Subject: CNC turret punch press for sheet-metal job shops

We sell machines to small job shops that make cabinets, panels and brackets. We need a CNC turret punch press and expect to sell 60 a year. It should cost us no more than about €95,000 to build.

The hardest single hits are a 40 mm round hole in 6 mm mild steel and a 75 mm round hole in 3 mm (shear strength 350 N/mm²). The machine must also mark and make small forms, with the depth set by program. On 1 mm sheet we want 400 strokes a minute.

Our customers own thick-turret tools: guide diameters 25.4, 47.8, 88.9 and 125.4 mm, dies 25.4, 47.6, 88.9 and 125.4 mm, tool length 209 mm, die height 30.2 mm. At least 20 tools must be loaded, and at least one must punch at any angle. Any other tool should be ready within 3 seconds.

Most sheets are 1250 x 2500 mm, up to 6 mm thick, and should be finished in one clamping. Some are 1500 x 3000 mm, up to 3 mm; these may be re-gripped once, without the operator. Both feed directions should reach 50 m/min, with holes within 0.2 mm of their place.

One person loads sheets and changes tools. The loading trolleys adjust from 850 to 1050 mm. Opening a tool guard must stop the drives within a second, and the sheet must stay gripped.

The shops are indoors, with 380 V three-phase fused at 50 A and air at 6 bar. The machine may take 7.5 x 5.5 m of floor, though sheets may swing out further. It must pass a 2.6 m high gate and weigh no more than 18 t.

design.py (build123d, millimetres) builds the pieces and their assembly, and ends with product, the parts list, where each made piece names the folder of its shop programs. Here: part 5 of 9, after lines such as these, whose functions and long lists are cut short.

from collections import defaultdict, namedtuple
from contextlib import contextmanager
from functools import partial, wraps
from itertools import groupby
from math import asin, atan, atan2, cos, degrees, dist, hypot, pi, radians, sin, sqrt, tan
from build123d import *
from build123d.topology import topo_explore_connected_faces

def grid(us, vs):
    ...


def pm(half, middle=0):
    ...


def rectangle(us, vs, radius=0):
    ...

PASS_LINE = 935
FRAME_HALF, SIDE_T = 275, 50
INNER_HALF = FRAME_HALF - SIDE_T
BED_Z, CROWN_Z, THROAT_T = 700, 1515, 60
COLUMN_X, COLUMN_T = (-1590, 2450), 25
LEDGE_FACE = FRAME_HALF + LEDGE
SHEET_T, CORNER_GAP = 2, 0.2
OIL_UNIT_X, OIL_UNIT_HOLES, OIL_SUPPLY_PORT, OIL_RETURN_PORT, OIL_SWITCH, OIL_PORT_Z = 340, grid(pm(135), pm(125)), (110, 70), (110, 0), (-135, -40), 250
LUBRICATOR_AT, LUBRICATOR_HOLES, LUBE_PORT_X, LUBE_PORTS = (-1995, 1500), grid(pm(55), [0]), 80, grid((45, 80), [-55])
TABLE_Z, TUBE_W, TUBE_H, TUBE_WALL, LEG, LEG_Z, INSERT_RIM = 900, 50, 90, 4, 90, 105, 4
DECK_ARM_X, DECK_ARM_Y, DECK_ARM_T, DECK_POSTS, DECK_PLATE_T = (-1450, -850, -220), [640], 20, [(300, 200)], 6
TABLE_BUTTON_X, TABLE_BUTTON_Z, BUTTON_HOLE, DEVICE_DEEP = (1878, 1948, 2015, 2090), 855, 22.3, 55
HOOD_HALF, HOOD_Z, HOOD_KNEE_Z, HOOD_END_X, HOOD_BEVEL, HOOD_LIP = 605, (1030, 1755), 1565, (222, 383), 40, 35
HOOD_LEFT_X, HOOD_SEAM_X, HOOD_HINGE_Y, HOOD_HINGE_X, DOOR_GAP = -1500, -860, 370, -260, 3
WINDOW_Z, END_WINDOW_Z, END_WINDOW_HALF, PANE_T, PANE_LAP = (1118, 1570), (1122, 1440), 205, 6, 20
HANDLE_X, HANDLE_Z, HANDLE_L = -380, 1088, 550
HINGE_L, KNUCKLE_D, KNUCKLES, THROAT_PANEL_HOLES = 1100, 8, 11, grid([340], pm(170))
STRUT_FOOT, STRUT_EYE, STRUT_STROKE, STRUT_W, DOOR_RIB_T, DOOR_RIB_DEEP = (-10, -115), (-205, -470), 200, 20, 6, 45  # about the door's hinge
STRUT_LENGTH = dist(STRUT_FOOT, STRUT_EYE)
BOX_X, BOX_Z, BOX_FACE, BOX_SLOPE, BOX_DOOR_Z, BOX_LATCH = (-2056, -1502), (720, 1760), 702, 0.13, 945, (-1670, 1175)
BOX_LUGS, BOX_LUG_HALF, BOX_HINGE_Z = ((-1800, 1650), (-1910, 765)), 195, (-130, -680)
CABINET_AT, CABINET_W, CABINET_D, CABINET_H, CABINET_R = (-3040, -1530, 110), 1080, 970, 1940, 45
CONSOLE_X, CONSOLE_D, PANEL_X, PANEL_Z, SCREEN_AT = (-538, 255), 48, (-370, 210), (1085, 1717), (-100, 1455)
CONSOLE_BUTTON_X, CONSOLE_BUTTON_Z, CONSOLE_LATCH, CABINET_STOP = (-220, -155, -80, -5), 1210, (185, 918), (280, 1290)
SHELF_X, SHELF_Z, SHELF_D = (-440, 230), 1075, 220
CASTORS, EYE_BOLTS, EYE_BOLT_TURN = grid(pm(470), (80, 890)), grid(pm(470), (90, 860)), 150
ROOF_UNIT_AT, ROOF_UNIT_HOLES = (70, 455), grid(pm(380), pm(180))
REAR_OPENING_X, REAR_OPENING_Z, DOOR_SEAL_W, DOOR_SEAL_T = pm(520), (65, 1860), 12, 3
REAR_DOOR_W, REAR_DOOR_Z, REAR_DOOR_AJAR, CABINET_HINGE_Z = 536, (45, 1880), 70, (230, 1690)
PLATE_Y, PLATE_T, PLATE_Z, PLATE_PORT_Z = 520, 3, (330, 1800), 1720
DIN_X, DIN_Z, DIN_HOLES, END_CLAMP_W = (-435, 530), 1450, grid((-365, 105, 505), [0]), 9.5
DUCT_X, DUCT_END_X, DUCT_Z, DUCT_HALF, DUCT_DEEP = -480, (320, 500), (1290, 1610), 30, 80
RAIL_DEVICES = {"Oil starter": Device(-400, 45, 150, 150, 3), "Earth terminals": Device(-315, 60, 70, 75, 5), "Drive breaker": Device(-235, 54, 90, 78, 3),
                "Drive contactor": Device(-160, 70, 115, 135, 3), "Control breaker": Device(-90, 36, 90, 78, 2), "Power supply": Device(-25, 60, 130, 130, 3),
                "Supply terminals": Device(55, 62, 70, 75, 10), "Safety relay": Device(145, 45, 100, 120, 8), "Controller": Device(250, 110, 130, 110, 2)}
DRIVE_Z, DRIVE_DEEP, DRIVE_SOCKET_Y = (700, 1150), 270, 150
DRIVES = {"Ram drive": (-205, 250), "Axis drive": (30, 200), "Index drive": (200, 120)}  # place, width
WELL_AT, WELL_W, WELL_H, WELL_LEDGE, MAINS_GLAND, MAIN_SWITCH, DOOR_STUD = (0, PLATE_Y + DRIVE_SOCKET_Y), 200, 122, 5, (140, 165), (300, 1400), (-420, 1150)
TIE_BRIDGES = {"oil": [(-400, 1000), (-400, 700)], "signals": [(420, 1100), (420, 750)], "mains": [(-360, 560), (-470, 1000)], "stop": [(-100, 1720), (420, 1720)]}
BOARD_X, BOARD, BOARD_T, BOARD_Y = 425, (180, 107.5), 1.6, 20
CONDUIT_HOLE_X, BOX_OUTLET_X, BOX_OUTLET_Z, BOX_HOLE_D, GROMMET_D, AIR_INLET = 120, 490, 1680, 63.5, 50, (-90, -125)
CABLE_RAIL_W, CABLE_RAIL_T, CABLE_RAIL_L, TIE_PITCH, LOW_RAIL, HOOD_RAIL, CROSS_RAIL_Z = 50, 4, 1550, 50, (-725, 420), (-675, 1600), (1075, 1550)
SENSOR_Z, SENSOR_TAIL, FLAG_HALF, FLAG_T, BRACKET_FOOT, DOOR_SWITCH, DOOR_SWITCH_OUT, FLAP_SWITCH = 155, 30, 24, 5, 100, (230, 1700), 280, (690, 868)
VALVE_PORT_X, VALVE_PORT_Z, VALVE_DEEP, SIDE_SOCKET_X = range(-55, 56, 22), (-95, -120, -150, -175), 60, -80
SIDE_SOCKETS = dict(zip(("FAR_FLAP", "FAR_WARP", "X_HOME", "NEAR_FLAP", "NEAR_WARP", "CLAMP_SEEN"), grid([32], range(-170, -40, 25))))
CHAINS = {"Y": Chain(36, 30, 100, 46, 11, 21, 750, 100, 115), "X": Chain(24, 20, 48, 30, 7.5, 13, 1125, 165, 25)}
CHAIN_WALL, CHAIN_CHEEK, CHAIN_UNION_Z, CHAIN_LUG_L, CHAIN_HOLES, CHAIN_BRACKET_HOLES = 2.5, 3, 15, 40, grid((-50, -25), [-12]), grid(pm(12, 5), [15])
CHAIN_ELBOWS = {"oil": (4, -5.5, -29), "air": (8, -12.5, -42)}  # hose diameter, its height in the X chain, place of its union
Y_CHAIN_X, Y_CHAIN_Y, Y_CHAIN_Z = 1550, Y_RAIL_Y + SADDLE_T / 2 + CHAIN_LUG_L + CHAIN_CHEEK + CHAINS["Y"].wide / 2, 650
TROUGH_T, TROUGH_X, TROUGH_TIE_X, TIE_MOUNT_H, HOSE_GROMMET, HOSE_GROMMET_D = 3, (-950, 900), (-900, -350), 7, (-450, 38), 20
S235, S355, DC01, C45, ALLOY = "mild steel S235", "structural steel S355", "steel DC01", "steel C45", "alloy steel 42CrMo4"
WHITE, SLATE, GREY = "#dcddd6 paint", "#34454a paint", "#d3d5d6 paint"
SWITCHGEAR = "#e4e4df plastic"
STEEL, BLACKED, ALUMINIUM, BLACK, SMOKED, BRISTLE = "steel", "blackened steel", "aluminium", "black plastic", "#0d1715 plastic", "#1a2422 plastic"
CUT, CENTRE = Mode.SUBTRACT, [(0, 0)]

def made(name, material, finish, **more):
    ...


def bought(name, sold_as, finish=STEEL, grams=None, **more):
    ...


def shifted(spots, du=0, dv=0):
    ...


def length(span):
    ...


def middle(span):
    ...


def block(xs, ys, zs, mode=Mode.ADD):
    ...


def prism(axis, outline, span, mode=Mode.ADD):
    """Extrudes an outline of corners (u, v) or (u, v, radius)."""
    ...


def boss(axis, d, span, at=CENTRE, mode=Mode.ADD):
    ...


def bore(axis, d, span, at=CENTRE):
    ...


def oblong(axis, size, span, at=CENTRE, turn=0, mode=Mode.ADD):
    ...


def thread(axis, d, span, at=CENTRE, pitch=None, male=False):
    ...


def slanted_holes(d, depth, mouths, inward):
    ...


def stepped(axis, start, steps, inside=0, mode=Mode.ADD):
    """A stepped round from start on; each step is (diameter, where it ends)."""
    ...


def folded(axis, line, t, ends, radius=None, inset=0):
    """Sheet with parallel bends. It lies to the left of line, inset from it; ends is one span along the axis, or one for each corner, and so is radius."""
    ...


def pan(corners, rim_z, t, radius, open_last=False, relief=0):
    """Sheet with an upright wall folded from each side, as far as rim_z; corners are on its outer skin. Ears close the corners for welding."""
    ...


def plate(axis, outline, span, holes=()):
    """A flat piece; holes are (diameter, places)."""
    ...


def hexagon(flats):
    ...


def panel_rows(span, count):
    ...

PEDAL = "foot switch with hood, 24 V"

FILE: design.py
def pedal_arch(y, half, high):
    side = [(half, 0), (half - 4, high - 20), (half - 16, high - 7), (half - 36, high)]
    return Face(Wire.make_polygon([(x, y, z) for x, z in side + [(-x, z) for x, z in reversed(side)]]))


@bought("Pedal hood", PEDAL, "#e07b24 paint", 1300)
def make_pedal_hood():
    with BuildPart() as part:
        loft([pedal_arch(0, 80, 134), pedal_arch(230, 64, 100)])
        prism("X", [(170, 115), (231, 115), (231, 65)], pm(85), CUT)
        loft([pedal_arch(0, 75, 129), pedal_arch(165, 63, 104)], mode=CUT)
        prism("Z", rectangle(pm(48), (15, 180), 12), (0, 14))
        block(pm(30), (140, 170), (14, 55))
        boss("X", 10, pm(46), [(150, 45)])
    return part.part


@bought("Pedal treadle", PEDAL, "#9a9c98 paint", 200)
def make_pedal_treadle():
    with BuildPart() as part:
        prism("X", [(12, 42), (135, 34), (160, 34, 8), (160, 58, 8), (25, 62, 10)], pm(46))
        block(pm(30.2), (132, 165), (30, 65), CUT)
        bore("X", 10.1, pm(46), [(150, 45)])
    return part.part


# ---------------------------------------------------------------- turret hoods and service boxes
def box_lean(z):
    return (z - BOX_Z[1]) * BOX_SLOPE


def hood_end_x(z):
    return HOOD_END_X[1] - length(HOOD_END_X) * max(HOOD_KNEE_Z - z, 0) / (HOOD_KNEE_Z - HOOD_Z[0])


def hood_holes():
    return grid((-1400, HOOD_HINGE_X - 25, 280), [HOOD_Z[1] - 22])


# A hood's origin is on its top front edge, at the punch.
HOOD_HIGH, HOOD_DEEP, DOOR_DEEP = length(HOOD_Z), HOOD_HALF - FRAME_HALF, HOOD_HALF - HOOD_HINGE_Y
HOOD_FRONT = [(0, 0), (0, HOOD_LIP - HOOD_HIGH), (HOOD_BEVEL, -HOOD_HIGH)]


def pane_outline(door, inset=0):
    zs = (WINDOW_Z[0] + inset, WINDOW_Z[1] - inset)
    if door:
        edges = [(HOOD_SEAM_X + DOOR_GAP + inset, hood_end_x(z) - 100 - inset) for z in zs]
    else:
        edges = [(HOOD_LEFT_X + box_lean(z) + 6 + inset, HOOD_SEAM_X - inset) for z in zs]
    return shifted([(edges[0][0], zs[0]), (edges[0][1], zs[0]), (edges[1][1], zs[1]), (edges[1][0], zs[1])], 0, -HOOD_Z[1])


def hood():
    line = [(HOOD_DEEP, -40), (HOOD_DEEP, 0), *HOOD_FRONT]
    corner = HOOD_END_X[1] - HOOD_BEVEL
    folded("X", line, SHEET_T, [(HOOD_LEFT_X + box_lean(HOOD_Z[1] + z), HOOD_END_X[1] - (5 if k == 0 else 0)) for k, (_, z) in enumerate(line)])
    block((HOOD_SEAM_X, HOOD_END_X[1]), (-1, HOOD_BEVEL + 5), (-HOOD_HIGH - 5, -2 * SHEET_T), CUT)
    prism("Z", [(HOOD_SEAM_X, -1), (HOOD_END_X[1], -1), (HOOD_END_X[1], HOOD_BEVEL), (corner + 5, 5), (corner, 5), (corner, DOOR_DEEP + 2), (HOOD_SEAM_X, DOOR_DEEP + 2)], (-5, 0), CUT)
    block((corner, HOOD_END_X[1]), (HOOD_DEEP - 6, HOOD_DEEP), (-45, 0), CUT)
    prism("Y", pane_outline(False, PANE_LAP), (0, SHEET_T), CUT)
    bore("Y", 6.6, (HOOD_DEEP - SHEET_T, HOOD_DEEP), shifted(hood_holes(), 0, -HOOD_Z[1]))


def hood_door():
    def edge(z):
        return hood_end_x(HOOD_Z[1] + z) - HOOD_BEVEL - DOOR_GAP, z

    line, flat_z = [(DOOR_DEEP - 2, 0), *HOOD_FRONT], (-2 * SHEET_T, HOOD_KNEE_Z - HOOD_Z[1], HOOD_LIP - HOOD_HIGH + 3)
    folded("X", line, SHEET_T, [(HOOD_SEAM_X + DOOR_GAP, edge(z)[0]) for _, z in line])
    prism("Y", [*map(edge, flat_z), (0, flat_z[-1]), (0, flat_z[0])], (0, SHEET_T))
    prism("Y", pane_outline(True, PANE_LAP), (0, SHEET_T), CUT)
    bore("Y", 6.6, (0, SHEET_T), grid(pm(HANDLE_L / 2 - 40, HANDLE_X), [HANDLE_Z - HOOD_Z[1]]))


@made("Near hood", DC01, WHITE)
def make_near_hood():
    with BuildPart() as part:
        hood()
    return part.part


@made("Far hood", DC01, WHITE)
def make_far_hood():
    with BuildPart() as part:
        hood()
        mirror(about=Plane.XZ, mode=Mode.REPLACE)
    return part.part


@made("Near hood door", DC01, WHITE)
def make_near_hood_door():
    with BuildPart() as part:
        hood_door()
    return part.part


@made("Far hood door", DC01, WHITE)
def make_far_hood_door():
    with BuildPart() as part:
        hood_door()
        mirror(about=Plane.XZ, mode=Mode.REPLACE)
    return part.part


@made("Hood pane", "PC", SMOKED)
def make_hood_pane():
    return plate("Y", shifted(pane_outline(False), -HOOD_SEAM_X), pm(PANE_T / 2))


@made("Door pane", "PC", SMOKED)
def make_door_pane():
    return plate("Y", shifted(pane_outline(True), -HOOD_SEAM_X), pm(PANE_T / 2))


UNDERCUT = degrees(atan2(length(HOOD_END_X), HOOD_KNEE_Z - HOOD_Z[0]))
END_PANE_Z = [round((z - HOOD_KNEE_Z) / cos(radians(UNDERCUT))) for z in END_WINDOW_Z]


def below_knee(z, inward=0):
    return hood_end_x(z) - HOOD_END_X[1] - inward, z - HOOD_KNEE_Z


END_LIP = [below_knee(HOOD_Z[0], HOOD_BEVEL), below_knee(HOOD_Z[0] + HOOD_LIP)]


def corner_flange(run, ends):
    with BuildPart() as part:
        folded("Z", [(-run, -HOOD_HALF), (0, HOOD_BEVEL - HOOD_HALF), (0, HOOD_BEVEL + 10 - HOOD_HALF)], SHEET_T, ends)
    return part.part


def hood_cheek():
    """The end of a hood with its bevelled corner, about the knee on the frame's middle."""
    top, low = HOOD_Z[1] - SHEET_T - HOOD_KNEE_Z, 3 - hypot(*END_LIP[1])
    folded("Y", [*END_LIP, (0, 0), (0, top)], SHEET_T, (HOOD_BEVEL + 2 - HOOD_HALF, -FRAME_HALF - 1))
    add(corner_flange(HOOD_BEVEL, [(7, top), (1, top), (1, top)]))
    add(Rot(0, UNDERCUT, 0) * corner_flange(HOOD_BEVEL * cos(radians(UNDERCUT)), [(low - 12, -7), (low, -1), (low, -1)]))


@made("Near hood cheek", DC01, WHITE)
def make_near_hood_cheek():
    with BuildPart() as part:
        hood_cheek()
    return part.part


@made("Far hood cheek", DC01, WHITE)
def make_far_hood_cheek():
    with BuildPart() as part:
        hood_cheek()
        mirror(about=Plane.XZ, mode=Mode.REPLACE)
    return part.part


@made("Throat panel", DC01, WHITE)
def make_throat_panel():
    """Closes the throat between the two cheeks, which lap over it."""
    with BuildPart() as part:
        folded("Y", [*END_LIP, below_knee(CROWN_Z + SHEET_T), below_knee(CROWN_Z + SHEET_T, 45)], SHEET_T, pm(FRAME_HALF + 25), inset=SHEET_T)
        with Locations(Rot(0, UNDERCUT, 0) * Pos(0, 0, middle(END_PANE_Z))):
            Box(12, 2 * (END_WINDOW_HALF - PANE_LAP), length(END_PANE_Z) - 2 * PANE_LAP, mode=CUT)
        bore("Z", 6.6, pm(3, CROWN_Z - HOOD_KNEE_Z), shifted(THROAT_PANEL_HOLES, -HOOD_END_X[1]))
    return part.part


@made("End pane", "PC", SMOKED)
def make_end_pane():
    return plate("X", rectangle(pm(END_WINDOW_HALF), END_PANE_Z), (0, PANE_T))


def hinge_leaf(first, play=0):
    """It has every second knuckle, from the first on."""
    r = KNUCKLE_D / 2
    block(pm(HINGE_L / 2), (r + 0.5, 25), (-r, SHEET_T - r))
    for x in panel_rows(pm(HINGE_L / 2), KNUCKLES)[first::2]:
        span = pm(HINGE_L / KNUCKLES / 2 - play, x)
        boss("X", KNUCKLE_D, span)
        block(span, (0, r + 1), (-r, SHEET_T - r))


HOOD_HINGE = "continuous weld-on steel hinge 50 x 2 x 1100"


@bought("Hood hinge leaf", HOOD_HINGE, WHITE, 650, material=S235)
def make_hood_hinge_leaf():
    with BuildPart() as part:
        hinge_leaf(0)
        boss("X", KNUCKLE_D / 2, pm(HINGE_L / 2))
    return part.part


@bought("Door hinge leaf", HOOD_HINGE, WHITE, 520, material=S235)
def make_door_hinge_leaf():
    with BuildPart() as part:
        hinge_leaf(1, 0.1)
        bore("X", KNUCKLE_D / 2 + 0.1, pm(HINGE_L / 2))
    return part.part


UNDER_HINGE = -KNUCKLE_D / 2 - SHEET_T


@made("Door rib", S235, WHITE)
def make_door_rib():
    """About the hinge. It stiffens the door from hinge to lip, and takes the gas spring"""
    front, low = SHEET_T - DOOR_DEEP, HOOD_LIP - HOOD_HIGH
    with BuildPart() as part:
        prism("X", [(-6, UNDER_HINGE), (front, UNDER_HINGE, 4), (front, low), (front + 15, low), (front + DOOR_RIB_DEEP, STRUT_EYE[1] - 20),
                    (front + DOOR_RIB_DEEP, UNDER_HINGE - DOOR_RIB_DEEP, 40), (-6, UNDER_HINGE - 20)], (-DOOR_RIB_T, 0))
        thread("X", 8, (0, -DOOR_RIB_T), [STRUT_EYE])
    return part.part


@made("Hood gusset", S235, WHITE)
def make_hood_gusset():
    """About the hinge. It bears on the frame, and carries the hinge and the gas spring's foot"""
    wall, (y, z) = HOOD_HINGE_Y - FRAME_HALF, STRUT_FOOT
    with BuildPart() as part:
        prism("X", [(6, UNDER_HINGE), (6, -60), (y - 15, z + 10), (y - 15, z - 14, 10), (y + 15, z - 14), (y + 45, z + 10), (wall, z + 10), (wall, -50), (wall - SHEET_T, -47),
                    (wall - SHEET_T, UNDER_HINGE, 4)], (-DOOR_RIB_T, 0))
        thread("X", 8, (0, -DOOR_RIB_T), [STRUT_FOOT])
    return part.part


def strut_eye(way):
    boss("X", 18, (0.1, STRUT_W - 0.1))
    boss("Y", 12, (0, way * 22), [(STRUT_W / 2, 0)])
    bore("X", 10.1, (0, STRUT_W))


# The door's weight turns it with 31 N m when shut, 51 at most and 24 when open; the gas spring answers with 23, 53 and 29.
GAS_SPRING = "gas spring 8/18, 400 N, stroke 200, with eyes 10"


@bought("Gas spring tube", GAS_SPRING, "black paint", 260)
def make_gas_spring_tube():
    with BuildPart() as part:
        strut_eye(1)
        boss("Y", 18, (22, STRUT_LENGTH - 30), [(STRUT_W / 2, 0)])
        bore("Y", 8.1, (STRUT_LENGTH - STRUT_STROKE - 90, STRUT_LENGTH), [(STRUT_W / 2, 0)])
    return part.part


@bought("Gas spring rod", GAS_SPRING, "chrome", 130)
def make_gas_spring_rod():
    with BuildPart() as part:
        strut_eye(-1)
        boss("Y", 8, (-STRUT_STROKE - 85, -22), [(STRUT_W / 2, 0)])
    return part.part


@bought("Shoulder screw", "shoulder screw ISO 7379 10 x 20, M8", BLACKED, 25)
def make_shoulder_screw():
    with BuildPart() as part:
        stepped("X", 0, [(10, STRUT_W), (16, STRUT_W + 7)])
        prism("X", hexagon(5), (STRUT_W + 3, STRUT_W + 7), CUT)
        thread("X", 8, (0, -13), male=True)
    return part.part


@bought("Door handle", "aluminium profile handle 550", ALUMINIUM, 420)
def make_door_handle():
    with BuildPart() as part:
        prism("X", [(0, -8), (0, 12), (-28, 12, 6), (-28, -14), (-23, -14), (-23, 4), (-14, 4), (-14, -8)], pm(HANDLE_L / 2))
        thread("Y", 6, (0, -12), grid(pm(HANDLE_L / 2 - 40), [0]))
    return part.part


# A box's origin is on its top left edge.
BOX_W, BOX_H, BOX_DEEP = length(BOX_X), length(BOX_Z), BOX_FACE - FRAME_HALF
BOX_WALL = SHEET_T * hypot(1, BOX_SLOPE)


def box_outline(zs, us=(0, BOX_W)):
    return [(u + box_lean(z), z - BOX_Z[1]) for u, z in ((us[0], zs[0]), (us[1], zs[0]), (us[1], zs[1]), (us[0], zs[1]))]


@made("Box shell", DC01, WHITE)
def make_box_shell():
    low_left, _, *top = box_outline(BOX_Z)
    with BuildPart() as part:
        folded("Y", [*top, low_left], SHEET_T, pm(BOX_DEEP / 2))
    return part.part


@made("Box floor", DC01, WHITE)
def make_box_floor():
    """With the right side; its origin is on the box's bottom left edge."""
    high, rise = BOX_H - SHEET_T - 0.26, BOX_OUTLET_Z - BOX_Z[0]
    with BuildPart() as part:
        folded("Y", [(BOX_WALL + 0.27, 0), (BOX_W, 0), (BOX_W + high * BOX_SLOPE, high)], SHEET_T, pm(BOX_DEEP / 2))
        for d, at in ((BOX_HOLE_D, (CONDUIT_HOLE_X, 0)), (BOX_HOLE_D, (BOX_OUTLET_X, 0)), (25, *shifted([AIR_INLET], OIL_UNIT_X))):
            bore("Z", d, (0, SHEET_T), [at])
        slanted_holes(BOX_HOLE_D, 5, [(BOX_W + rise * BOX_SLOPE, 0, rise)], (1, 0, -BOX_SLOPE))
        bore("Z", 9, (0, SHEET_T), shifted(OIL_UNIT_HOLES, OIL_UNIT_X))
    return part.part


@made("Box lug", S235, WHITE)
def make_box_lug():
    half = BOX_W / 2 - BOX_WALL
    with BuildPart() as part:
        prism("Y", [(u + z * BOX_SLOPE, z) for u, z, _ in rectangle(pm(half), pm(20))], pm(2.5))
        oblong("Y", (28, 9), pm(2.5), grid(pm(BOX_LUG_HALF), [0]), mode=CUT)
    return part.part


@made("Box apron", DC01, WHITE)
def make_box_apron():
    return plate("Y", box_outline((BOX_Z[0], BOX_DOOR_Z - DOOR_GAP)), pm(1.5))


@made("Box jamb", DC01, WHITE)
def make_box_jamb():
    return plate("Y", box_outline((BOX_DOOR_Z, BOX_LATCH[1] + 55), (BOX_W - 65, BOX_W - BOX_WALL)), pm(1.5))


LATCH_HOLES = [(0, 60)]


def latch_holes(span, x, z):
    bore("Y", 20, span, [(x, z + 30)])
    bore("Y", 5.5, span, shifted(LATCH_HOLES, x, z))


@made("Box door", DC01, WHITE)
def make_box_door():
    with BuildPart() as part:
        prism("Y", box_outline((BOX_DOOR_Z, BOX_Z[1]), (BOX_WALL, BOX_W)), pm(1.5))
        latch_holes(pm(1.5), BOX_LATCH[0] - BOX_X[0], BOX_LATCH[1] - BOX_Z[1])
    return part.part


@bought("Latch case", "swing handle cam latch", BLACK, 120)
def make_latch_case():
    """y = 0 on the door's outer face."""
    with BuildPart() as part:
        prism("Y", rectangle(pm(16), pm(72), 6), (-9, 0))
        boss("Y", 19.8, (0, SHEET_T), [(0, 30)])
        bore("Y", 12.1, (-9, SHEET_T), [(0, 30)])
        thread("Y", 5, (0, -8.6), LATCH_HOLES)
    return part.part


@bought("Latch handle", "swing handle cam latch", BLACKED, 90)
def make_latch_handle():
    with BuildPart() as part:
        prism("Y", rectangle(pm(10), (-90, 12), 5), (-17, -9.1))
        boss("Y", 12, (-9.1, 6))
        thread("Y", 6, (6, -8))
    return part.part


def latch_cam(offset):
    with BuildPart() as part:
        prism("Z", [(-10, 6), (9, 6), (13, 6 + offset), (48, 6 + offset), (48, 9 + offset), (12, 9 + offset), (8, 9), (-10, 9)], pm(10))
        for side in (-1, 1):
            prism("X", [(6 + offset, 3 * side), (8 + offset, 10 * side), (6 + offset, 10 * side)], (20, 48), CUT)  # ramps draw the door in
        boss("Y", 10, (9, 12))
        thread("Y", 6, (6, -3), male=True)
    return part.part


@bought("Latch cam", "cam for swing handle latch, with captive screw", "zinc steel", 28)
def make_latch_cam():
    return latch_cam(0)


@bought("Cranked latch cam", "cam for swing handle latch, cranked 3, with captive screw", "zinc steel", 28)
def make_cranked_latch_cam():
    return latch_cam(DOOR_SEAL_T)


PIN_HINGE = "weld-on lift-off flag hinge 12 x 120"


def hinge_pin(hand):
    """About the hinge's axis; its flag lies on a wall toward +x, and reaches toward hand * y."""
    with BuildPart() as part:
        stepped("Z", -60, [(12, 0), (7, 25)])
        prism("Z", [(x, hand * y) for x, y in ((0, -5), (7, -5), (7, 32), (4.5, 32), (4.5, 5), (0, 5))], (-60, 0))
    return part.part


@bought("Hinge pin half", PIN_HINGE, GREY, 95, material=S235)
def make_hinge_pin_half():
    return hinge_pin(1)


@bought("Left hinge pin half", PIN_HINGE, GREY, 95, material=S235)
def make_left_hinge_pin_half():
    return hinge_pin(-1)


@bought("Hinge socket half", PIN_HINGE, GREY, 50, material=S235)
def make_hinge_socket_half():
    with BuildPart() as part:
        boss("Z", 12, (0, 60))
        block((0, 9), pm(1.5), (0, 60))
        bore("Z", 7.1, (0, 27))
    return part.part


# ---------------------------------------------------------------- cabinet: its origin is the middle of its bottom front edge
CABINET_HALF, PAN_H = CABINET_W / 2, 90


@made("Cabinet shell", DC01, GREY)
def make_cabinet_shell():
    top = (CABINET_H - SHEET_T, CABINET_H)
    with BuildPart() as part:
        folded("Y", [(CABINET_HALF, PAN_H), (CABINET_HALF, CABINET_H), (-CABINET_HALF, CABINET_H), (-CABINET_HALF, PAN_H)], SHEET_T, (0, CABINET_D), CABINET_R - SHEET_T)
        bore("X", BUTTON_HOLE, (CABINET_HALF - SHEET_T, CABINET_HALF), [CABINET_STOP])
        bore("X", BUTTON_HOLE, (SHEET_T - CABINET_HALF, -CABINET_HALF), [MAIN_SWITCH])
        bore("Z", 13, top, EYE_BOLTS)
        bore("Z", 7, top, shifted(ROOF_UNIT_HOLES, *ROOF_UNIT_AT))  # ISO 273 coarse
        bore("Z", 200, top, shifted(grid(pm(200), [0]), *ROOF_UNIT_AT))
    return part.part


@made("Cabinet pan", DC01, GREY)
def make_cabinet_pan():
    with BuildPart() as part:
        folded("Y", [(-CABINET_HALF, PAN_H), (-CABINET_HALF, 0), (CABINET_HALF, 0), (CABINET_HALF, PAN_H)], SHEET_T, (0, CABINET_D), CABINET_R - SHEET_T)
        bore("Z", 13, (0, SHEET_T), CASTORS)
        bore("Z", 32.5, (0, SHEET_T), [MAINS_GLAND])
        prism("Z", shifted(rectangle(pm(WELL_W / 2 - WELL_LEDGE), pm(WELL_W / 2 - WELL_LEDGE), 5), *WELL_AT), (0, SHEET_T), CUT)
    return part.part


@made("Cabinet bar", S235, GREY)
def make_cabinet_bar():
    """Stiffens floor and roof, and takes the castors or the eye bolts."""
    with BuildPart() as part:
        block(pm(CABINET_HALF - CABINET_R), pm(45), (0, 8))
        thread("Z", 12, (8, 0), [(x, 0) for x, _ in EYE_BOLTS[::2]])
    return part.part


def cabinet_rim(openings, zs=(65, CABINET_H - 65)):
    prism("Y", rectangle(pm(CABINET_HALF - SHEET_T), (SHEET_T, CABINET_H - SHEET_T), CABINET_R - SHEET_T), (0, 3))
    for xs in openings:
        prism("Y", rectangle(xs, zs, 25), (0, 3), CUT)


@made("Cabinet front rim", DC01, GREY)
def make_cabinet_front_rim():
    with BuildPart() as part:
        cabinet_rim([(45 - CABINET_HALF, CONSOLE_X[1] - 40), (CONSOLE_X[1] + 27, CABINET_HALF - 60)])
    return part.part


@made("Cabinet rear rim", DC01, GREY)
def make_cabinet_rear_rim():
    with BuildPart() as part:
        cabinet_rim([REAR_OPENING_X], REAR_OPENING_Z)
        prism("Y", rectangle(pm(40), (REAR_LATCH[1] + 5, CABINET_H - CABINET_R), 5), (0, 3))  # the tongue for the two latches
    return part.part


@bought("Rear door seal", "self-adhesive EPDM foam strip 12 x 4.5, 5.7 m", "black rubber", 55, material="foam EPDM")
def make_rear_door_seal():
    """Round the opening. The shut doors press it by a third"""
    free = (-DOOR_SEAL_T, DOOR_SEAL_T / 2)
    with BuildPart() as part:
        prism("Y", rectangle(pm(REAR_OPENING_X[1] + DOOR_SEAL_W), pm(length(REAR_OPENING_Z) / 2 + DOOR_SEAL_W, middle(REAR_OPENING_Z)), 25 + DOOR_SEAL_W), free)
        prism("Y", rectangle(REAR_OPENING_X, REAR_OPENING_Z, 25), free, CUT)
    return part.part


@bought("Door edge seal", "self-adhesive EPDM foam P-profile, 1835 long", "black rubber", 20, material="foam EPDM")
def make_door_edge_seal():
    """About the left rear door's hinge. It shuts the gap between the two doors"""
    edge, other_edge = pm(CABINET_HALF - REAR_DOOR_W - 2, CABINET_HALF + 7)
    with BuildPart() as part:
        block((edge, other_edge), pm(1.5), REAR_DOOR_Z)
        block((edge - 8, other_edge), (-2.5, -1.5), (REAR_OPENING_Z[0] + 1, REAR_LATCH[1]))
    return part.part


@made("Cabinet pane", "acrylic", SMOKED)
def make_cabinet_pane():
    return plate("Y", rectangle((CONSOLE_X[1] + 12, CABINET_HALF - 45), (50, CABINET_H - 45), 25), (-4, 0))


@made("Console door", DC01, GREY)
def make_console_door():
    face = (-CONSOLE_D, SHEET_T - CONSOLE_D)
    left, right = CONSOLE_X
    with BuildPart() as part:
        folded("Z", [(left, 0), (left, 14 - CONSOLE_D), (left + 55, -CONSOLE_D), (right, -CONSOLE_D), (right, 0)], SHEET_T, (0, CABINET_H + 10), (0, 3, 15, SHEET_T, 0))
        prism("Y", rectangle((PANEL_X[0] + 20, PANEL_X[1] - 20), (PANEL_Z[0] + 20, PANEL_Z[1] - 20), 5), face, CUT)
        latch_holes(face, *CONSOLE_LATCH)
    return part.part


@made("Console cap", DC01, GREY)
def make_console_cap():
    left, right = CONSOLE_X
    return plate("Z", [(left, 0), (left, 14 - CONSOLE_D), (left + 55, -CONSOLE_D), (right, -CONSOLE_D, 4), (right, 0)], (0, SHEET_T))


@made("Console panel", DC01, GREY)
def make_console_panel():
    with BuildPart() as part:
        prism("Y", rectangle(PANEL_X, PANEL_Z, 4), (-SHEET_T, 0))
        prism("Y", rectangle(pm(165, SCREEN_AT[0]), pm(135, SCREEN_AT[1]), 2), (-SHEET_T, 0), CUT)
        bore("Y", BUTTON_HOLE, (-SHEET_T, 0), grid(CONSOLE_BUTTON_X, [CONSOLE_BUTTON_Z]))  # 22 hole
        bore("Y", 5.5, (-SHEET_T, 0), shifted(grid(pm(173), pm(120)), *SCREEN_AT))
    return part.part


@made("Console trim", "acrylic", "#c22a45 plastic")
def make_console_trim():
    return plate("X", rectangle((-CONSOLE_D, -1), (0, CABINET_H + 10)), (0, 10))


@bought("Panel computer", "panel computer 15 inch, 24 V 60 W", "#2b2c38 plastic", 4500)
def make_panel_computer():
    with BuildPart() as part:
        prism("Y", rectangle(pm(182), pm(155), 6), (-11, 0))
        block(pm(152), (-11, -9), pm(120), CUT)
        block(pm(163), (0, 42), pm(133))
        thread("Y", 5, (0, -9), grid(pm(173), pm(120)))
    return part.part


@made("Keyboard shelf", DC01, GREY)
def make_keyboard_shelf():
    left, right = SHELF_X
    with BuildPart() as part:
        folded("Y", [(right, -80), (right, 0), (left, 0), (left, -80)], SHEET_T, (-SHELF_D, 0))
        prism("X", [(-SHELF_D, -14), (-20, -80), (-SHELF_D, -80)], SHELF_X, CUT)
    return part.part


@bought("Keyboard", "cordless keyboard with its cells", BLACK, 550)
def make_keyboard():
    with BuildPart() as part:
        prism("Z", rectangle(pm(220), pm(72), 8), (0, 16))
        with Locations((0, 0, 19)), GridLocations(20, 21, 21, 6):
            Box(16, 16, 6)
    return part.part


@bought("Mouse", "cordless mouse with its cell", BLACK, 90)
def make_mouse():
    with BuildPart() as part:
        oblong("Z", (112, 62), (0, 34), turn=90)
        fillet(part.edges().group_by(Axis.Z)[-1], 22)
    return part.part


@bought("Stop legend plate", "emergency stop backing plate 75", "#e8873a plastic", 10)
def make_stop_legend_plate():
    return plate("Z", rectangle(pm(37), pm(37), 4), (0, 2), [(BUTTON_HOLE, CENTRE)])


@bought("Roof cooler", "roof-mounted cabinet heat exchanger 230 V 150 W", GREY, 18000)
def make_roof_cooler():
    with BuildPart() as part:
        block(pm(400), pm(195), (0, 15))
        block(pm(420), pm(215), (15, 175))
        for x, wide in ((-220, 330), (95, 240), (315, 140)):
            with Locations(*[(x, -215, 58 + 14 * k) for k in range(8)]):
                Box(wide, 30, 8, mode=CUT)
        with Locations(*[(420, y, z) for y, z in grid(range(-160, 161, 80), (50, 70, 90, 125, 145))]):
            Box(30, 60, 10, mode=CUT)
        prism("X", rectangle(pm(198), (35, 160), 4), (417, 420), CUT)  # the side grille lies sunk in its frame
        prism("Y", rectangle((-400, 400), (44, 167), 4), (-215, -213), CUT)  # and so does the front one
        thread("Z", 6, (0, 14), ROOF_UNIT_HOLES)
    return part.part


@bought("Eye bolt", "eye bolt DIN 580 M12", "zinc steel", 180)
def make_eye_bolt():
    with BuildPart() as part:
        boss("Z", 30, (0, 10))
        with Locations((0, 0, 32)):
            Torus(21, 6, rotation=(90, 0, 0))
        thread("Z", 12, (0, -20), male=True)
    return part.part


@bought("Castor", "braked castor 75 with stem M12", BLACKED, 900)
def make_castor():
    """z = 0 on its head."""
    drop = CABINET_AT[2] - 37.5
    with BuildPart() as part:
        boss("Z", 64, (-20, 0))
        prism("X", [(-28, -20), (28, -20), (-8, -drop - 10, 6), (-36, -drop - 10, 6)], pm(21))
        boss("X", 75, pm(16), [(-22, -drop)])
        thread("Z", 12, (0, 20), male=True)
    return part.part


REAR_LATCH = (CABINET_HALF + 7 - 65, 1720)


@made("Rear door", DC01, GREY)
def make_rear_door():
    """About its hinge."""
    with BuildPart() as part:
        prism("Y", rectangle((9, 9 + REAR_DOOR_W), REAR_DOOR_Z), pm(1.5))
        latch_holes(pm(1.5), *REAR_LATCH)
    return part.part


@made("Latch keeper", DC01, GREY)
def make_latch_keeper():
    return plate("X", [(0, -25), (0, 10), (10 - CONSOLE_D, 10), (10 - CONSOLE_D, -10), (6 - CONSOLE_D, -10), (6 - CONSOLE_D, 10), (2.5 - CONSOLE_D, 10), (2.5 - CONSOLE_D, -25)], (0, 3))


# ---------------------------------------------------------------- switchgear, y = 0 on the mounting plate
def drive_holes(name):
    return grid(pm(90) if name == "Ram drive" else [0], pm(length(DRIVE_Z) / 2 + 12))


@made("Mounting plate", DC01, GREY)
def make_mounting_plate():
    face, (low, high) = (0, -PLATE_T), PLATE_Z
    with BuildPart() as part:
        folded("X", [(-30, low), (0, low), (0, high), (-30, high)], PLATE_T, pm(CABINET_HALF - SHEET_T), 5)
        bore("Y", GROMMET_D, face, [(DUCT_X, PLATE_PORT_Z)])
        for name, spots in TIE_BRIDGES.items():
            for aside_by in pm(8):
                oblong("Y", (16, 6), face, shifted(spots, 0, aside_by) if name == "stop" else shifted(spots, aside_by), 0 if name == "stop" else 90, CUT)
        thread("Y", 5, face, shifted(DIN_HOLES, 0, DIN_Z))
        thread("Y", 6, face, [hole for name, (x, _) in DRIVES.items() for hole in shifted(drive_holes(name), x, middle(DRIVE_Z))])
    return part.part


@made("Gland well", S235, GREY)
def make_gland_well():
    """Lifts the conduit's fitting, so that the motor cables have room to bend above the floor."""
    with BuildPart() as part:
        pan([(x, y, WELL_H) for x, y, _ in rectangle(pm(WELL_W / 2), pm(WELL_W / 2))], 0, SHEET_T, SHEET_T)
        bore("Z", 63.5, (0, WELL_H))
    return part.part


@bought("DIN rail", "top hat rail EN 60715 35 x 7.5", "zinc steel", 320)
def make_din_rail():
    half = [(0, 13.5), (6.5, 13.5), (6.5, 17.5), (7.5, 17.5), (7.5, 12.5), (1, 12.5)]
    with BuildPart() as part:
        prism("X", half + [(y, -z) for y, z in reversed(half)], DIN_X)
        bore("Y", 5.5, (0, 1), DIN_HOLES)
    return part.part


def rail_claws(wide):
    prism("X", [(3, -17.5), (6.5, -16.9), (6.5, -17.5), (7.5, -17.5), (7.5, 17.5), (6.5, 17.5), (6.5, 16.9), (3, 17.5)], pm(wide / 2), CUT)  # DIN rail 35 x 7.5


def rail_device(name, lever=False):
    _, wide, high, deep, poles = RAIL_DEVICES[name]
    shoulder = round(0.72 * deep)
    with BuildPart() as part:
        block(pm(wide / 2), (3, shoulder), pm(high / 2))
        block(pm(wide / 2), (shoulder, deep), pm(high / 2 - 20))
        rail_claws(wide)
        bore("Y", min(0.6 * wide / poles, 7), (shoulder - 6, shoulder), grid(panel_rows(pm(wide / 2), poles), pm(high / 2 - 10)))
        if lever:
            block(pm(wide / 2 - 5), (deep, deep + 10), (2, 9))
    return part.part


@bought("Oil starter", "motor starter 380 V 0.63 A with overload and short-circuit trip, coil 24 V 4 W, for DIN rail", SWITCHGEAR, 620)
def make_oil_starter():
    return rail_device("Oil starter", True)


@bought("Earth terminals", "block of 5 earth terminals 16 mm2, bonded to the DIN rail", "#9dbb3a plastic", 240)
def make_earth_terminals():
    return rail_device("Earth terminals")


@bought("Drive breaker", "circuit breaker 3-pole C40, 400 V, for DIN rail", SWITCHGEAR, 380)
def make_drive_breaker():
    return rail_device("Drive breaker", True)


@bought("Drive contactor", "contactor 3-pole 400 V 50 A with mirror contact, coil 24 V 5 W, for DIN rail", "#4a4f55 plastic", 1100)
def make_drive_contactor():
    return rail_device("Drive contactor")


@bought("Control breaker", "circuit breaker 1-pole + N C6, 230 V, for DIN rail", SWITCHGEAR, 240)
def make_control_breaker():
    return rail_device("Control breaker", True)


@bought("Power supply", "power supply 230 V to 24 V 10 A, for DIN rail", ALUMINIUM, 900)
def make_power_supply():
    return rail_device("Power supply")


@bought("Supply terminals", "distribution terminals 24 V and 0 V, each way with a fuse 4 A, for DIN rail", "#8d9296 plastic", 180)
def make_supply_terminals():
    return rail_device("Supply terminals")


@bought("Safety relay", "safety relay 24 V 3 W, two channels, monitored reset, contacts delayed 0.5 s, for DIN rail", "#e3c229 plastic", 320)
def make_safety_relay():
    return rail_device("Safety relay")


@bought("Controller", "six-axis motion controller 24 V 12 W, EtherCAT and Ethernet, I/O on D-sub 37, for DIN rail", "#4a4f55 plastic", 700)
def make_controller():
    return rail_device("Controller")


@bought("End clamp", "screw end clamp for DIN rail", "#8d9296 plastic", 15)
def make_end_clamp():
    with BuildPart() as part:
        prism("X", [(3, -25), (18, -25), (35, -10), (35, 10), (18, 25), (3, 25)], pm(END_CLAMP_W / 2))
        rail_claws(END_CLAMP_W)
        bore("Y", 6, (28, 35))
    return part.part


@bought("Board carrier", "circuit board carrier 108 x 180, for DIN rail", "#3f8f5a plastic", 170)
def make_board_carrier():
    (long, wide), top = BOARD, BOARD_Y + BOARD_T
    with BuildPart() as part:
        block(pm(long / 2 + 3), (3, top + 2), pm(wide / 2 + 3))
        for ys, lap in (((12, BOARD_Y), 2), ((BOARD_Y, top), 0), ((top, top + 2), 0.6)):
            block(pm(long / 2), ys, pm(wide / 2 - lap), CUT)
        rail_claws(long + 6)
    return part.part


@made("Interface board", "FR4", "#1f6b3a plastic")
def make_interface_board():
    """16 inputs by optocoupler, 8 outputs for valves and coils, the tracks of the stop circuit, and a fuse for the controller's cable."""
    return plate("Z", rectangle(pm(BOARD[0] / 2), pm(BOARD[1] / 2)), (0, BOARD_T))


def servo_drive(name):
    half_w, half_h = DRIVES[name][1] / 2, length(DRIVE_Z) / 2
    with BuildPart() as part:
        block(pm(half_w), (0, 3), pm(half_h + 22))
        prism("Z", [(-half_w, 3), (half_w, 3), (half_w, DRIVE_DEEP, 8), (-half_w, DRIVE_DEEP, 8)], pm(half_h))
        block(pm(30), (DRIVE_DEEP - 2, DRIVE_DEEP), (130, 180), CUT)
        with Locations(*[(0, DRIVE_DEEP, z) for z in range(-190, -60, 14)]):
            Box(2 * half_w - 40, 12, 6, mode=CUT)
        bore("Y", 6.6, (0, 3), drive_holes(name))
    return part.part


@bought("Ram drive", "servo drive 380 V 20 kW with line filter, rectifier and capacitors for the common DC link, safe torque off", "#2d3136 plastic", 24000)
def make_ram_drive():
    return servo_drive("Ram drive")


@bought("Axis drive", "servo drive for three motors of 4.4 kW, 540 V DC link, safe torque off", "#2d3136 plastic", 14000)
def make_axis_drive():
    return servo_drive("Axis drive")


@bought("Index drive", "servo drive for two motors of 400 W, 540 V DC link, safe torque off", "#2d3136 plastic", 6000)
def make_index_drive():
    return servo_drive("Index drive")


def duct_arms(half, ys, mode=Mode.ADD):
    block(pm(half, DUCT_X), ys, (DUCT_Z[0] - half, DUCT_Z[1] + DUCT_HALF), mode)
    for end, z in zip(DUCT_END_X, DUCT_Z):
        block((DUCT_X, end), ys, pm(half, z), mode)


@bought("Wiring duct", "self-adhesive wiring duct 60 x 80, mitred", "#8d9296 plastic", 1200)
def make_wiring_duct():
    """Its fingers are broken out at each device."""
    with BuildPart() as part:
        duct_arms(DUCT_HALF, (0, DUCT_DEEP))
        duct_arms(DUCT_HALF - 2, (2, DUCT_DEEP), CUT)
        for x, wide, *_ in (*RAIL_DEVICES.values(), (BOARD_X - 55, 100)):
            block(pm(wide / 2 + 3, x), (15, DUCT_DEEP), DUCT_Z, CUT)
        for x, wide in DRIVES.values():
            block(pm(wide / 2, x), (15, DUCT_DEEP), (DRIVE_Z[1], DUCT_Z[0]), CUT)
    return part.part


@bought("Duct cover", "cover for wiring duct 60, mitred", "#8d9296 plastic", 400)
def make_duct_cover():
    with BuildPart() as part:
        duct_arms(DUCT_HALF, (DUCT_DEEP, DUCT_DEEP + 1.5))
        duct_arms(DUCT_HALF - 1.97, (DUCT_DEEP - 3, DUCT_DEEP))  # 0.06 tight between the duct's walls
    return part.part


@bought("Main switch", "lockable main switch 4-pole 400 V 63 A with earth terminal, for a 22 mm hole", SWITCHGEAR, 420)
def make_main_switch():
    """z = 0 on the wall's outer face."""
    with BuildPart() as part:
        block(pm(42), pm(48), (-85, -SHEET_T))
        thread("Z", 22, (-SHEET_T, -20), pitch=1)
    return part.part


@bought("Main switch handle", "red and yellow padlock handle for the main switch", "#d42a35 plastic", 70)
def make_main_switch_handle():
    with BuildPart() as part:
        stepped("Z", 0, [(66, 8), (48, 18)])
        oblong("Z", (62, 14), (18, 36))
        thread("Z", 22, (0, -16), pitch=1, male=True)
    return part.part


def gland(d, inside):
    """z = 0 on the wall's outer face."""
    with BuildPart() as part:
        prism("Z", hexagon(d + 6), (-8, 0))
        boss("Z", d + 3, (-24, -8))
        thread("Z", d, (0, 12), pitch=1.5, male=True)
        bore("Z", inside, (-24, 12))
    return part.part


def gland_nut(d):
    with BuildPart() as part:
        prism("Z", hexagon(d + 10), (0, 7))
        thread("Z", d, (0, 7), pitch=1.5)
    return part.part


@bought("Mains gland", "cable gland M32x1.5", BLACK, 35)
def make_mains_gland():
    return gland(32, 22)


@bought("Mains gland nut", "lock nut M32x1.5 for cable gland", BLACK, 6)
def make_mains_gland_nut():
    return gland_nut(32)


@bought("Conduit gland", "conduit gland M63x1.5", BLACK, 110)
def make_conduit_gland():
    return gland(63, 55)


@bought("Conduit gland nut", "lock nut M63x1.5 for conduit gland", BLACK, 20)
def make_conduit_gland_nut():
    return gland_nut(63)


# ---------------------------------------------------------------- air, sensors and what holds the harnesses
def grommet(wall, inside, hole=GROMMET_D):
    with BuildPart() as part:
        stepped("Z", -3, [(hole + 4, 0), (hole, wall), (hole + 4, wall + 3)], inside)
    return part.part


@bought("Grommet", "rubber grommet 50 / 40", "black rubber", 10, material="rubber")
def make_grommet():
    return grommet(PLATE_T, 40)


@bought("Cable bush", "split rubber cable grommet 50 / 20", "black rubber", 60, material="rubber")
def make_cable_bush():
    return grommet(COLUMN_T, 20)


@bought("Box grommet", "rubber grommet 63.5 / 54", "black rubber", 14, material="rubber")
def make_box_grommet():
    return grommet(SHEET_T, 54, BOX_HOLE_D)


@bought("Box cable bush", "split rubber cable grommet 63.5 / 29", "black rubber", 28, material="rubber")
def make_box_cable_bush():
    return grommet(SHEET_T, 29, BOX_HOLE_D)


@bought("Hose grommet", "rubber grommet 20 / 13", "black rubber", 3, material="rubber")
def make_hose_grommet():
    return grommet(1.5, 13, HOSE_GROMMET_D)


def earth_post():
    stepped("Z", 0, [(16, 8), (8, 22)])
    prism("Z", hexagon(13), (10, 16.5))


@bought("Earth stud", "weld-on earth stud M8 with nut", "brass", 20, material=S235)
def make_earth_stud():
    with BuildPart() as part:
        earth_post()
    return part.part


@bought("Earthing bolt", "screw-in earthing bolt M8 with nut", "brass", 28)
def make_earthing_bolt():
    with BuildPart() as part:
        earth_post()
        thread("Z", 8, (0, -14), male=True)
    return part.part


def tie_slots(long):
    oblong("Z", (36, 12), (-CABLE_RAIL_T, 0), grid(panel_rows(pm(long / 2), long // TIE_PITCH), [16 - CABLE_RAIL_W]), mode=CUT)


def cable_rail(long):
    """Welded on by its edge at y = 0; the ties go through its slots."""
    with BuildPart() as part:
        block(pm(long / 2), (-CABLE_RAIL_W, 0), (-CABLE_RAIL_T, 0))
        tie_slots(long)
    return part.part


@made("Cable rail", S235, WHITE)
def make_cable_rail():
    return cable_rail(CABLE_RAIL_L)


@made("Cross cable rail", S235, WHITE)
def make_cross_cable_rail():
    return cable_rail(2 * INNER_HALF)


@made("Cable bridge", S235, WHITE)
def make_cable_bridge():
    """Spans the column under the two cable ports."""
    with BuildPart() as part:
        folded("Y", [(INNER_HALF, -BRACKET_FOOT), (INNER_HALF, 0), (-INNER_HALF, 0), (-INNER_HALF, -BRACKET_FOOT)], CABLE_RAIL_T, (-CABLE_RAIL_W, 0))
        tie_slots(2 * (INNER_HALF - TIE_PITCH))
    return part.part

def sensor(reach, d=12, flats=17):
    """With its lock nut; y = 0 on the flag's inner face."""
    with BuildPart() as part:
        thread("Y", d, (-FLAG_T, reach), pitch=1, male=True)
        prism("Y", hexagon(flats), (-9, -FLAG_T))
        boss("Y", d - 1, (-SENSOR_TAIL, -9))
    return part.part


@bought("Home sensor", "inductive sensor M12x1, 24 V, with lock nut and lead", "chrome", 30)
def make_home_sensor():
    return sensor(1)


@bought("Clamp sensor", "inductive sensor M12x1, range 8, 24 V, with lock nut and lead", "chrome", 40)
def make_clamp_sensor():
    """Looks up through the brushes. The clamps pass over it before each job, so that the controller knows where they are set, and keeps them from the tools."""
    return sensor(PASS_LINE - 3 - TABLE_Z + DECK_PLATE_T - FLAG_T)


@bought("Warp detector", "laser light switch M18x1 with background suppression, range set to 1.3 m, 24 V, with lock nut and lead", "chrome", 70)
def make_warp_detector():
    return sensor(25, 18, 24)


@bought("Door switch", "inductive safety interlock switch M12x1, 24 V, two channels, with lock nut and lead", "chrome", 50)
def make_door_switch():
    return sensor(HOOD_Z[1] - SHEET_T - 2 - DOOR_SWITCH[1])


@bought("Flap switch", "inductive safety interlock switch M12x1, range 10, 24 V, two channels, with lock nut and lead", "chrome", 40)
def make_flap_switch():
    return sensor(16)


@bought("Air set", "air service unit G1/2 on a foot: lockable dump valve, filter, regulator 6 bar, gauge, oiler, pressure switch 24 V", "#9aa3ab plastic", 2600)
def make_air_set():
    """z = 0 on the box's floor; the hall's hose is coupled under it."""
    with BuildPart() as part:
        prism("Z", rectangle(pm(150), pm(25), 5), (0, 14))
        boss("Z", 21, (-35, 170), [(AIR_INLET[0], 0)])
        block((-120, 120), pm(30), (170, 230))
        boss("Z", 52, (50, 170), grid((-25, 40), [0]))
        boss("Z", 44, (230, 285), grid((AIR_INLET[0], -25), [0]))
        boss("Y", 50, (-55, -30), [(-25, 200)])
        boss("Z", 18, (230, 245), grid((50, 75, 100), [0]))
        thread("Z", 8, (0, 14), grid(pm(135), [0]))
    return part.part


@bought("Valve terminal", "valve terminal: dump valve, four 5/2 air valves and, for the hold downs, a 5/3 valve with closed centre, its two coils switched over by one signal, 24 V 1 W, 6 bar, eighteen M12 sockets with the stop circuit and three pairs of inputs in series, D-sub 25", "#9aa3ab plastic", 1900)
def make_valve_terminal():
    """y = 0 on the frame's face, z = 0 on its screws."""
    with BuildPart() as part:
        prism("Y", rectangle(pm(72), (-190, 12), 5), (0, 4))
        block(pm(72), (4, VALVE_DEEP - 8), (-190, -15))
        for x in VALVE_PORT_X:
            block(pm(9, x), (VALVE_DEEP - 8, VALVE_DEEP + 20), (-75, -15))
        boss("Y", 14, (VALVE_DEEP - 8, VALVE_DEEP), grid(VALVE_PORT_X, VALVE_PORT_Z))
        boss("X", 14, (SIDE_SOCKET_X, 0), SIDE_SOCKETS.values())
        bore("Y", 6.6, (0, 4), LUBRICATOR_HOLES)
    return part.part


@bought("Tie mount", "weld-on cable tie mount", "zinc steel", 8, material=DC01)
def make_tie_mount():
    """The bundle lies along x."""
    with BuildPart() as part:
        block(pm(18), pm(5), (0, TIE_MOUNT_H))
        block(pm(8), pm(5), (0, TIE_MOUNT_H - 2), CUT)
    return part.part


def energy_chain(size):
    """z = 0 on what it lies on, x = 0 at its fixed end. The lines are pushed in through its split outer bars."""
    low, high, half = size.high / 2, size.high / 2 + 2 * size.radius, size.wide / 2
    with BuildPart() as part:
        with BuildLine(Plane.XZ) as way:
            Line((0, low), (size.lower, low))
            ThreePointArc((size.lower, low), (size.lower + size.radius, low + size.radius), (size.lower, high))
            Line((size.lower, high), (size.lower - size.upper, high))
        with BuildSketch(Plane((0, 0, low), (0, 1, 0), (1, 0, 0))) as section:
            Rectangle(size.wide, size.high)
            Rectangle(size.wide - 8, size.high - 2 * CHAIN_WALL, mode=CUT)
            with Locations((0, -low)):
                Rectangle(size.slit, size.high, mode=CUT)
        sweep(section.sketch, way.wire())
        links = round(way.wire().length / size.pitch)
        with Locations(*[Plane(way.wire() @ (k / links), (0, 1, 0), way.wire() % (k / links)).location for k in range(1, links)]):
            Box(size.wide - 8, 2 * size.high, size.pitch / 2, mode=CUT)
        block((-14, 0), pm(half), (0, size.high))
        block((-60, 0), (-19, half), (0, CHAIN_WALL))
        bore("X", size.bundle, (-14, 0), [(0, low)])
        bore("Z", 5.5, (0, CHAIN_WALL), CHAIN_HOLES)
    return part.part


def chain_bracket(size):
    """z = 0 on the outside of the chain's moving end; its tail holds the lines."""
    half, end = size.wide / 2 + CHAIN_CHEEK, -size.tail - 15
    block((-15, 25), pm(half), (-size.high, CHAIN_CHEEK))
    block((end, 0), pm(half), (0, CHAIN_CHEEK))
    block((end, 25), pm(size.wide / 2 + 0.5), (-size.high, 0.5), CUT)
    block((-15, 25), (-half, CHAIN_WALL - half), (0, 23))
    bore("Y", 5.5, (-half, 0), CHAIN_BRACKET_HOLES)


@bought("Y energy chain", "push-in energy chain 25 x 28 inside, radius 100, with fixed end and strain relief", BLACK, 750)
def make_y_energy_chain():
    return energy_chain(CHAINS["Y"])


@bought("X energy chain", "push-in energy chain 15 x 16 inside, radius 48, with fixed end and strain relief", BLACK, 300)
def make_x_energy_chain():
    return energy_chain(CHAINS["X"])


@bought("Y end bracket", "moving end bracket for energy chain 25 x 28", BLACK, 25)
def make_y_end_bracket():
    with BuildPart() as part:
        chain_bracket(CHAINS["Y"])
        oblong("Z", (16, 4), (0, CHAIN_CHEEK), grid([-CHAINS["Y"].tail], pm(8)), mode=CUT)
    return part.part


@bought("X end bracket", "moving end bracket for energy chain 15 x 16, with push-in elbows 8 and 4", BLACK, 20)
def make_x_end_bracket():
    size = CHAINS["X"]
    with BuildPart() as part:
        chain_bracket(size)
        block((-size.tail - 22, -size.tail), pm(3.5), (-17, 1))
        for d, _, x in CHAIN_ELBOWS.values():
            boss("Z", d + 4, (1, CHAIN_UNION_Z), [(x, 0)])
    return part.part


@made("Chain trough", DC01, WHITE)
def make_chain_trough():
    """About the Y chain's fixed end; welded to the ledge by its edge."""
    with BuildPart() as part:
        folded("X", [(25, 25), (25, 0), (LEDGE_FACE - Y_CHAIN_Y, 0)], TROUGH_T, TROUGH_X)
        oblong("Z", (16, 6), (-TROUGH_T, 0), grid(TROUGH_TIE_X, pm(8, -3)), mode=CUT)
        thread("Z", 5, (0, -TROUGH_T), CHAIN_HOLES)
    return part.part


@made("Chain lug", S235, SLATE)
def make_chain_lug():
    """Carries the moving end of the Y chain; y = 0 on the saddle's outer face."""
    with BuildPart() as part:
        block((-15, 25), (0, CHAIN_LUG_L), (5, 25))
        thread("Y", 5, (CHAIN_LUG_L, CHAIN_LUG_L - 14), CHAIN_BRACKET_HOLES)
    return part.part


# ================================================================ assembly
UP, DOWN, RIGHT, LEFT, FAR, NEAR = (0, 0, 1), (0, 0, -1), (1, 0, 0), (-1, 0, 0), (0, 1, 0), (0, -1, 0)
SIDES, HERE = {"near": -1, "far": 1}, Location()
SCREW_STANDARDS = {"Cap screw": "ISO4762", "Button screw": "ISO7380", "Hex bolt": "ISO4017", "Set screw": "ISO4026"}
places, bodies = defaultdict(list), defaultdict(list, frame=[])
joins, joints, stops, loops, couples, followers, springs, drives, harnesses, order = ([] for _ in range(10))
benches, carriers = [order], ["frame"]


@contextmanager
def body(name):
    """What is put within moves as this body."""
    carriers.append(name)
    yield
    carriers.pop()


def way_in(way, travel):
    return {"path": way} if isinstance(way, list) else {"from": tuple(way), "travel": travel}


@contextmanager
def aside(name, way=UP, travel=300):
    """What is put within is built on a bench, and then brought in as one."""
    benches.append([])
    yield
    steps = benches.pop()
    benches[-1] += [{"group": name, "steps": steps}, {"put": ["@" + name], **way_in(way, travel)}]


def copy_of(name, place, on=None, **held):
    """Enters one copy; held names the joins, as weld=copy or weld=[copies]."""
    places[name].append(place)
    copy = f"{name}-{len(places[name])}"
    bodies[on or carriers[-1]].append(copy)
    joins.extend([copy, other, how] for how, others in held.items() for other in ([others] if isinstance(others, str) else others))
    return copy


def step(put_in, way=UP, travel=300, **more):
    benches[-1].append({"put": list(put_in), **(more or way_in(way, travel))})
    return list(put_in)


def put(name, place, way=UP, travel=300, on=None, **held):
    return step([copy_of(name, place, on, **held)], way, travel)[0]


def turn(frame, way):
    return tuple(round(c, 6) for c in (frame * Pos(*way)).position - frame.position)


def spot(frame, x=0, y=0, z=0):
    return tuple(round(c, 3) for c in (frame * Pos(x, y, z)).position)


def pointing(way, at=(0, 0, 0)):
    return Plane(at, z_dir=way).location


def axis_of(way):
    return "XYZ"[[abs(c) for c in way].index(1)]
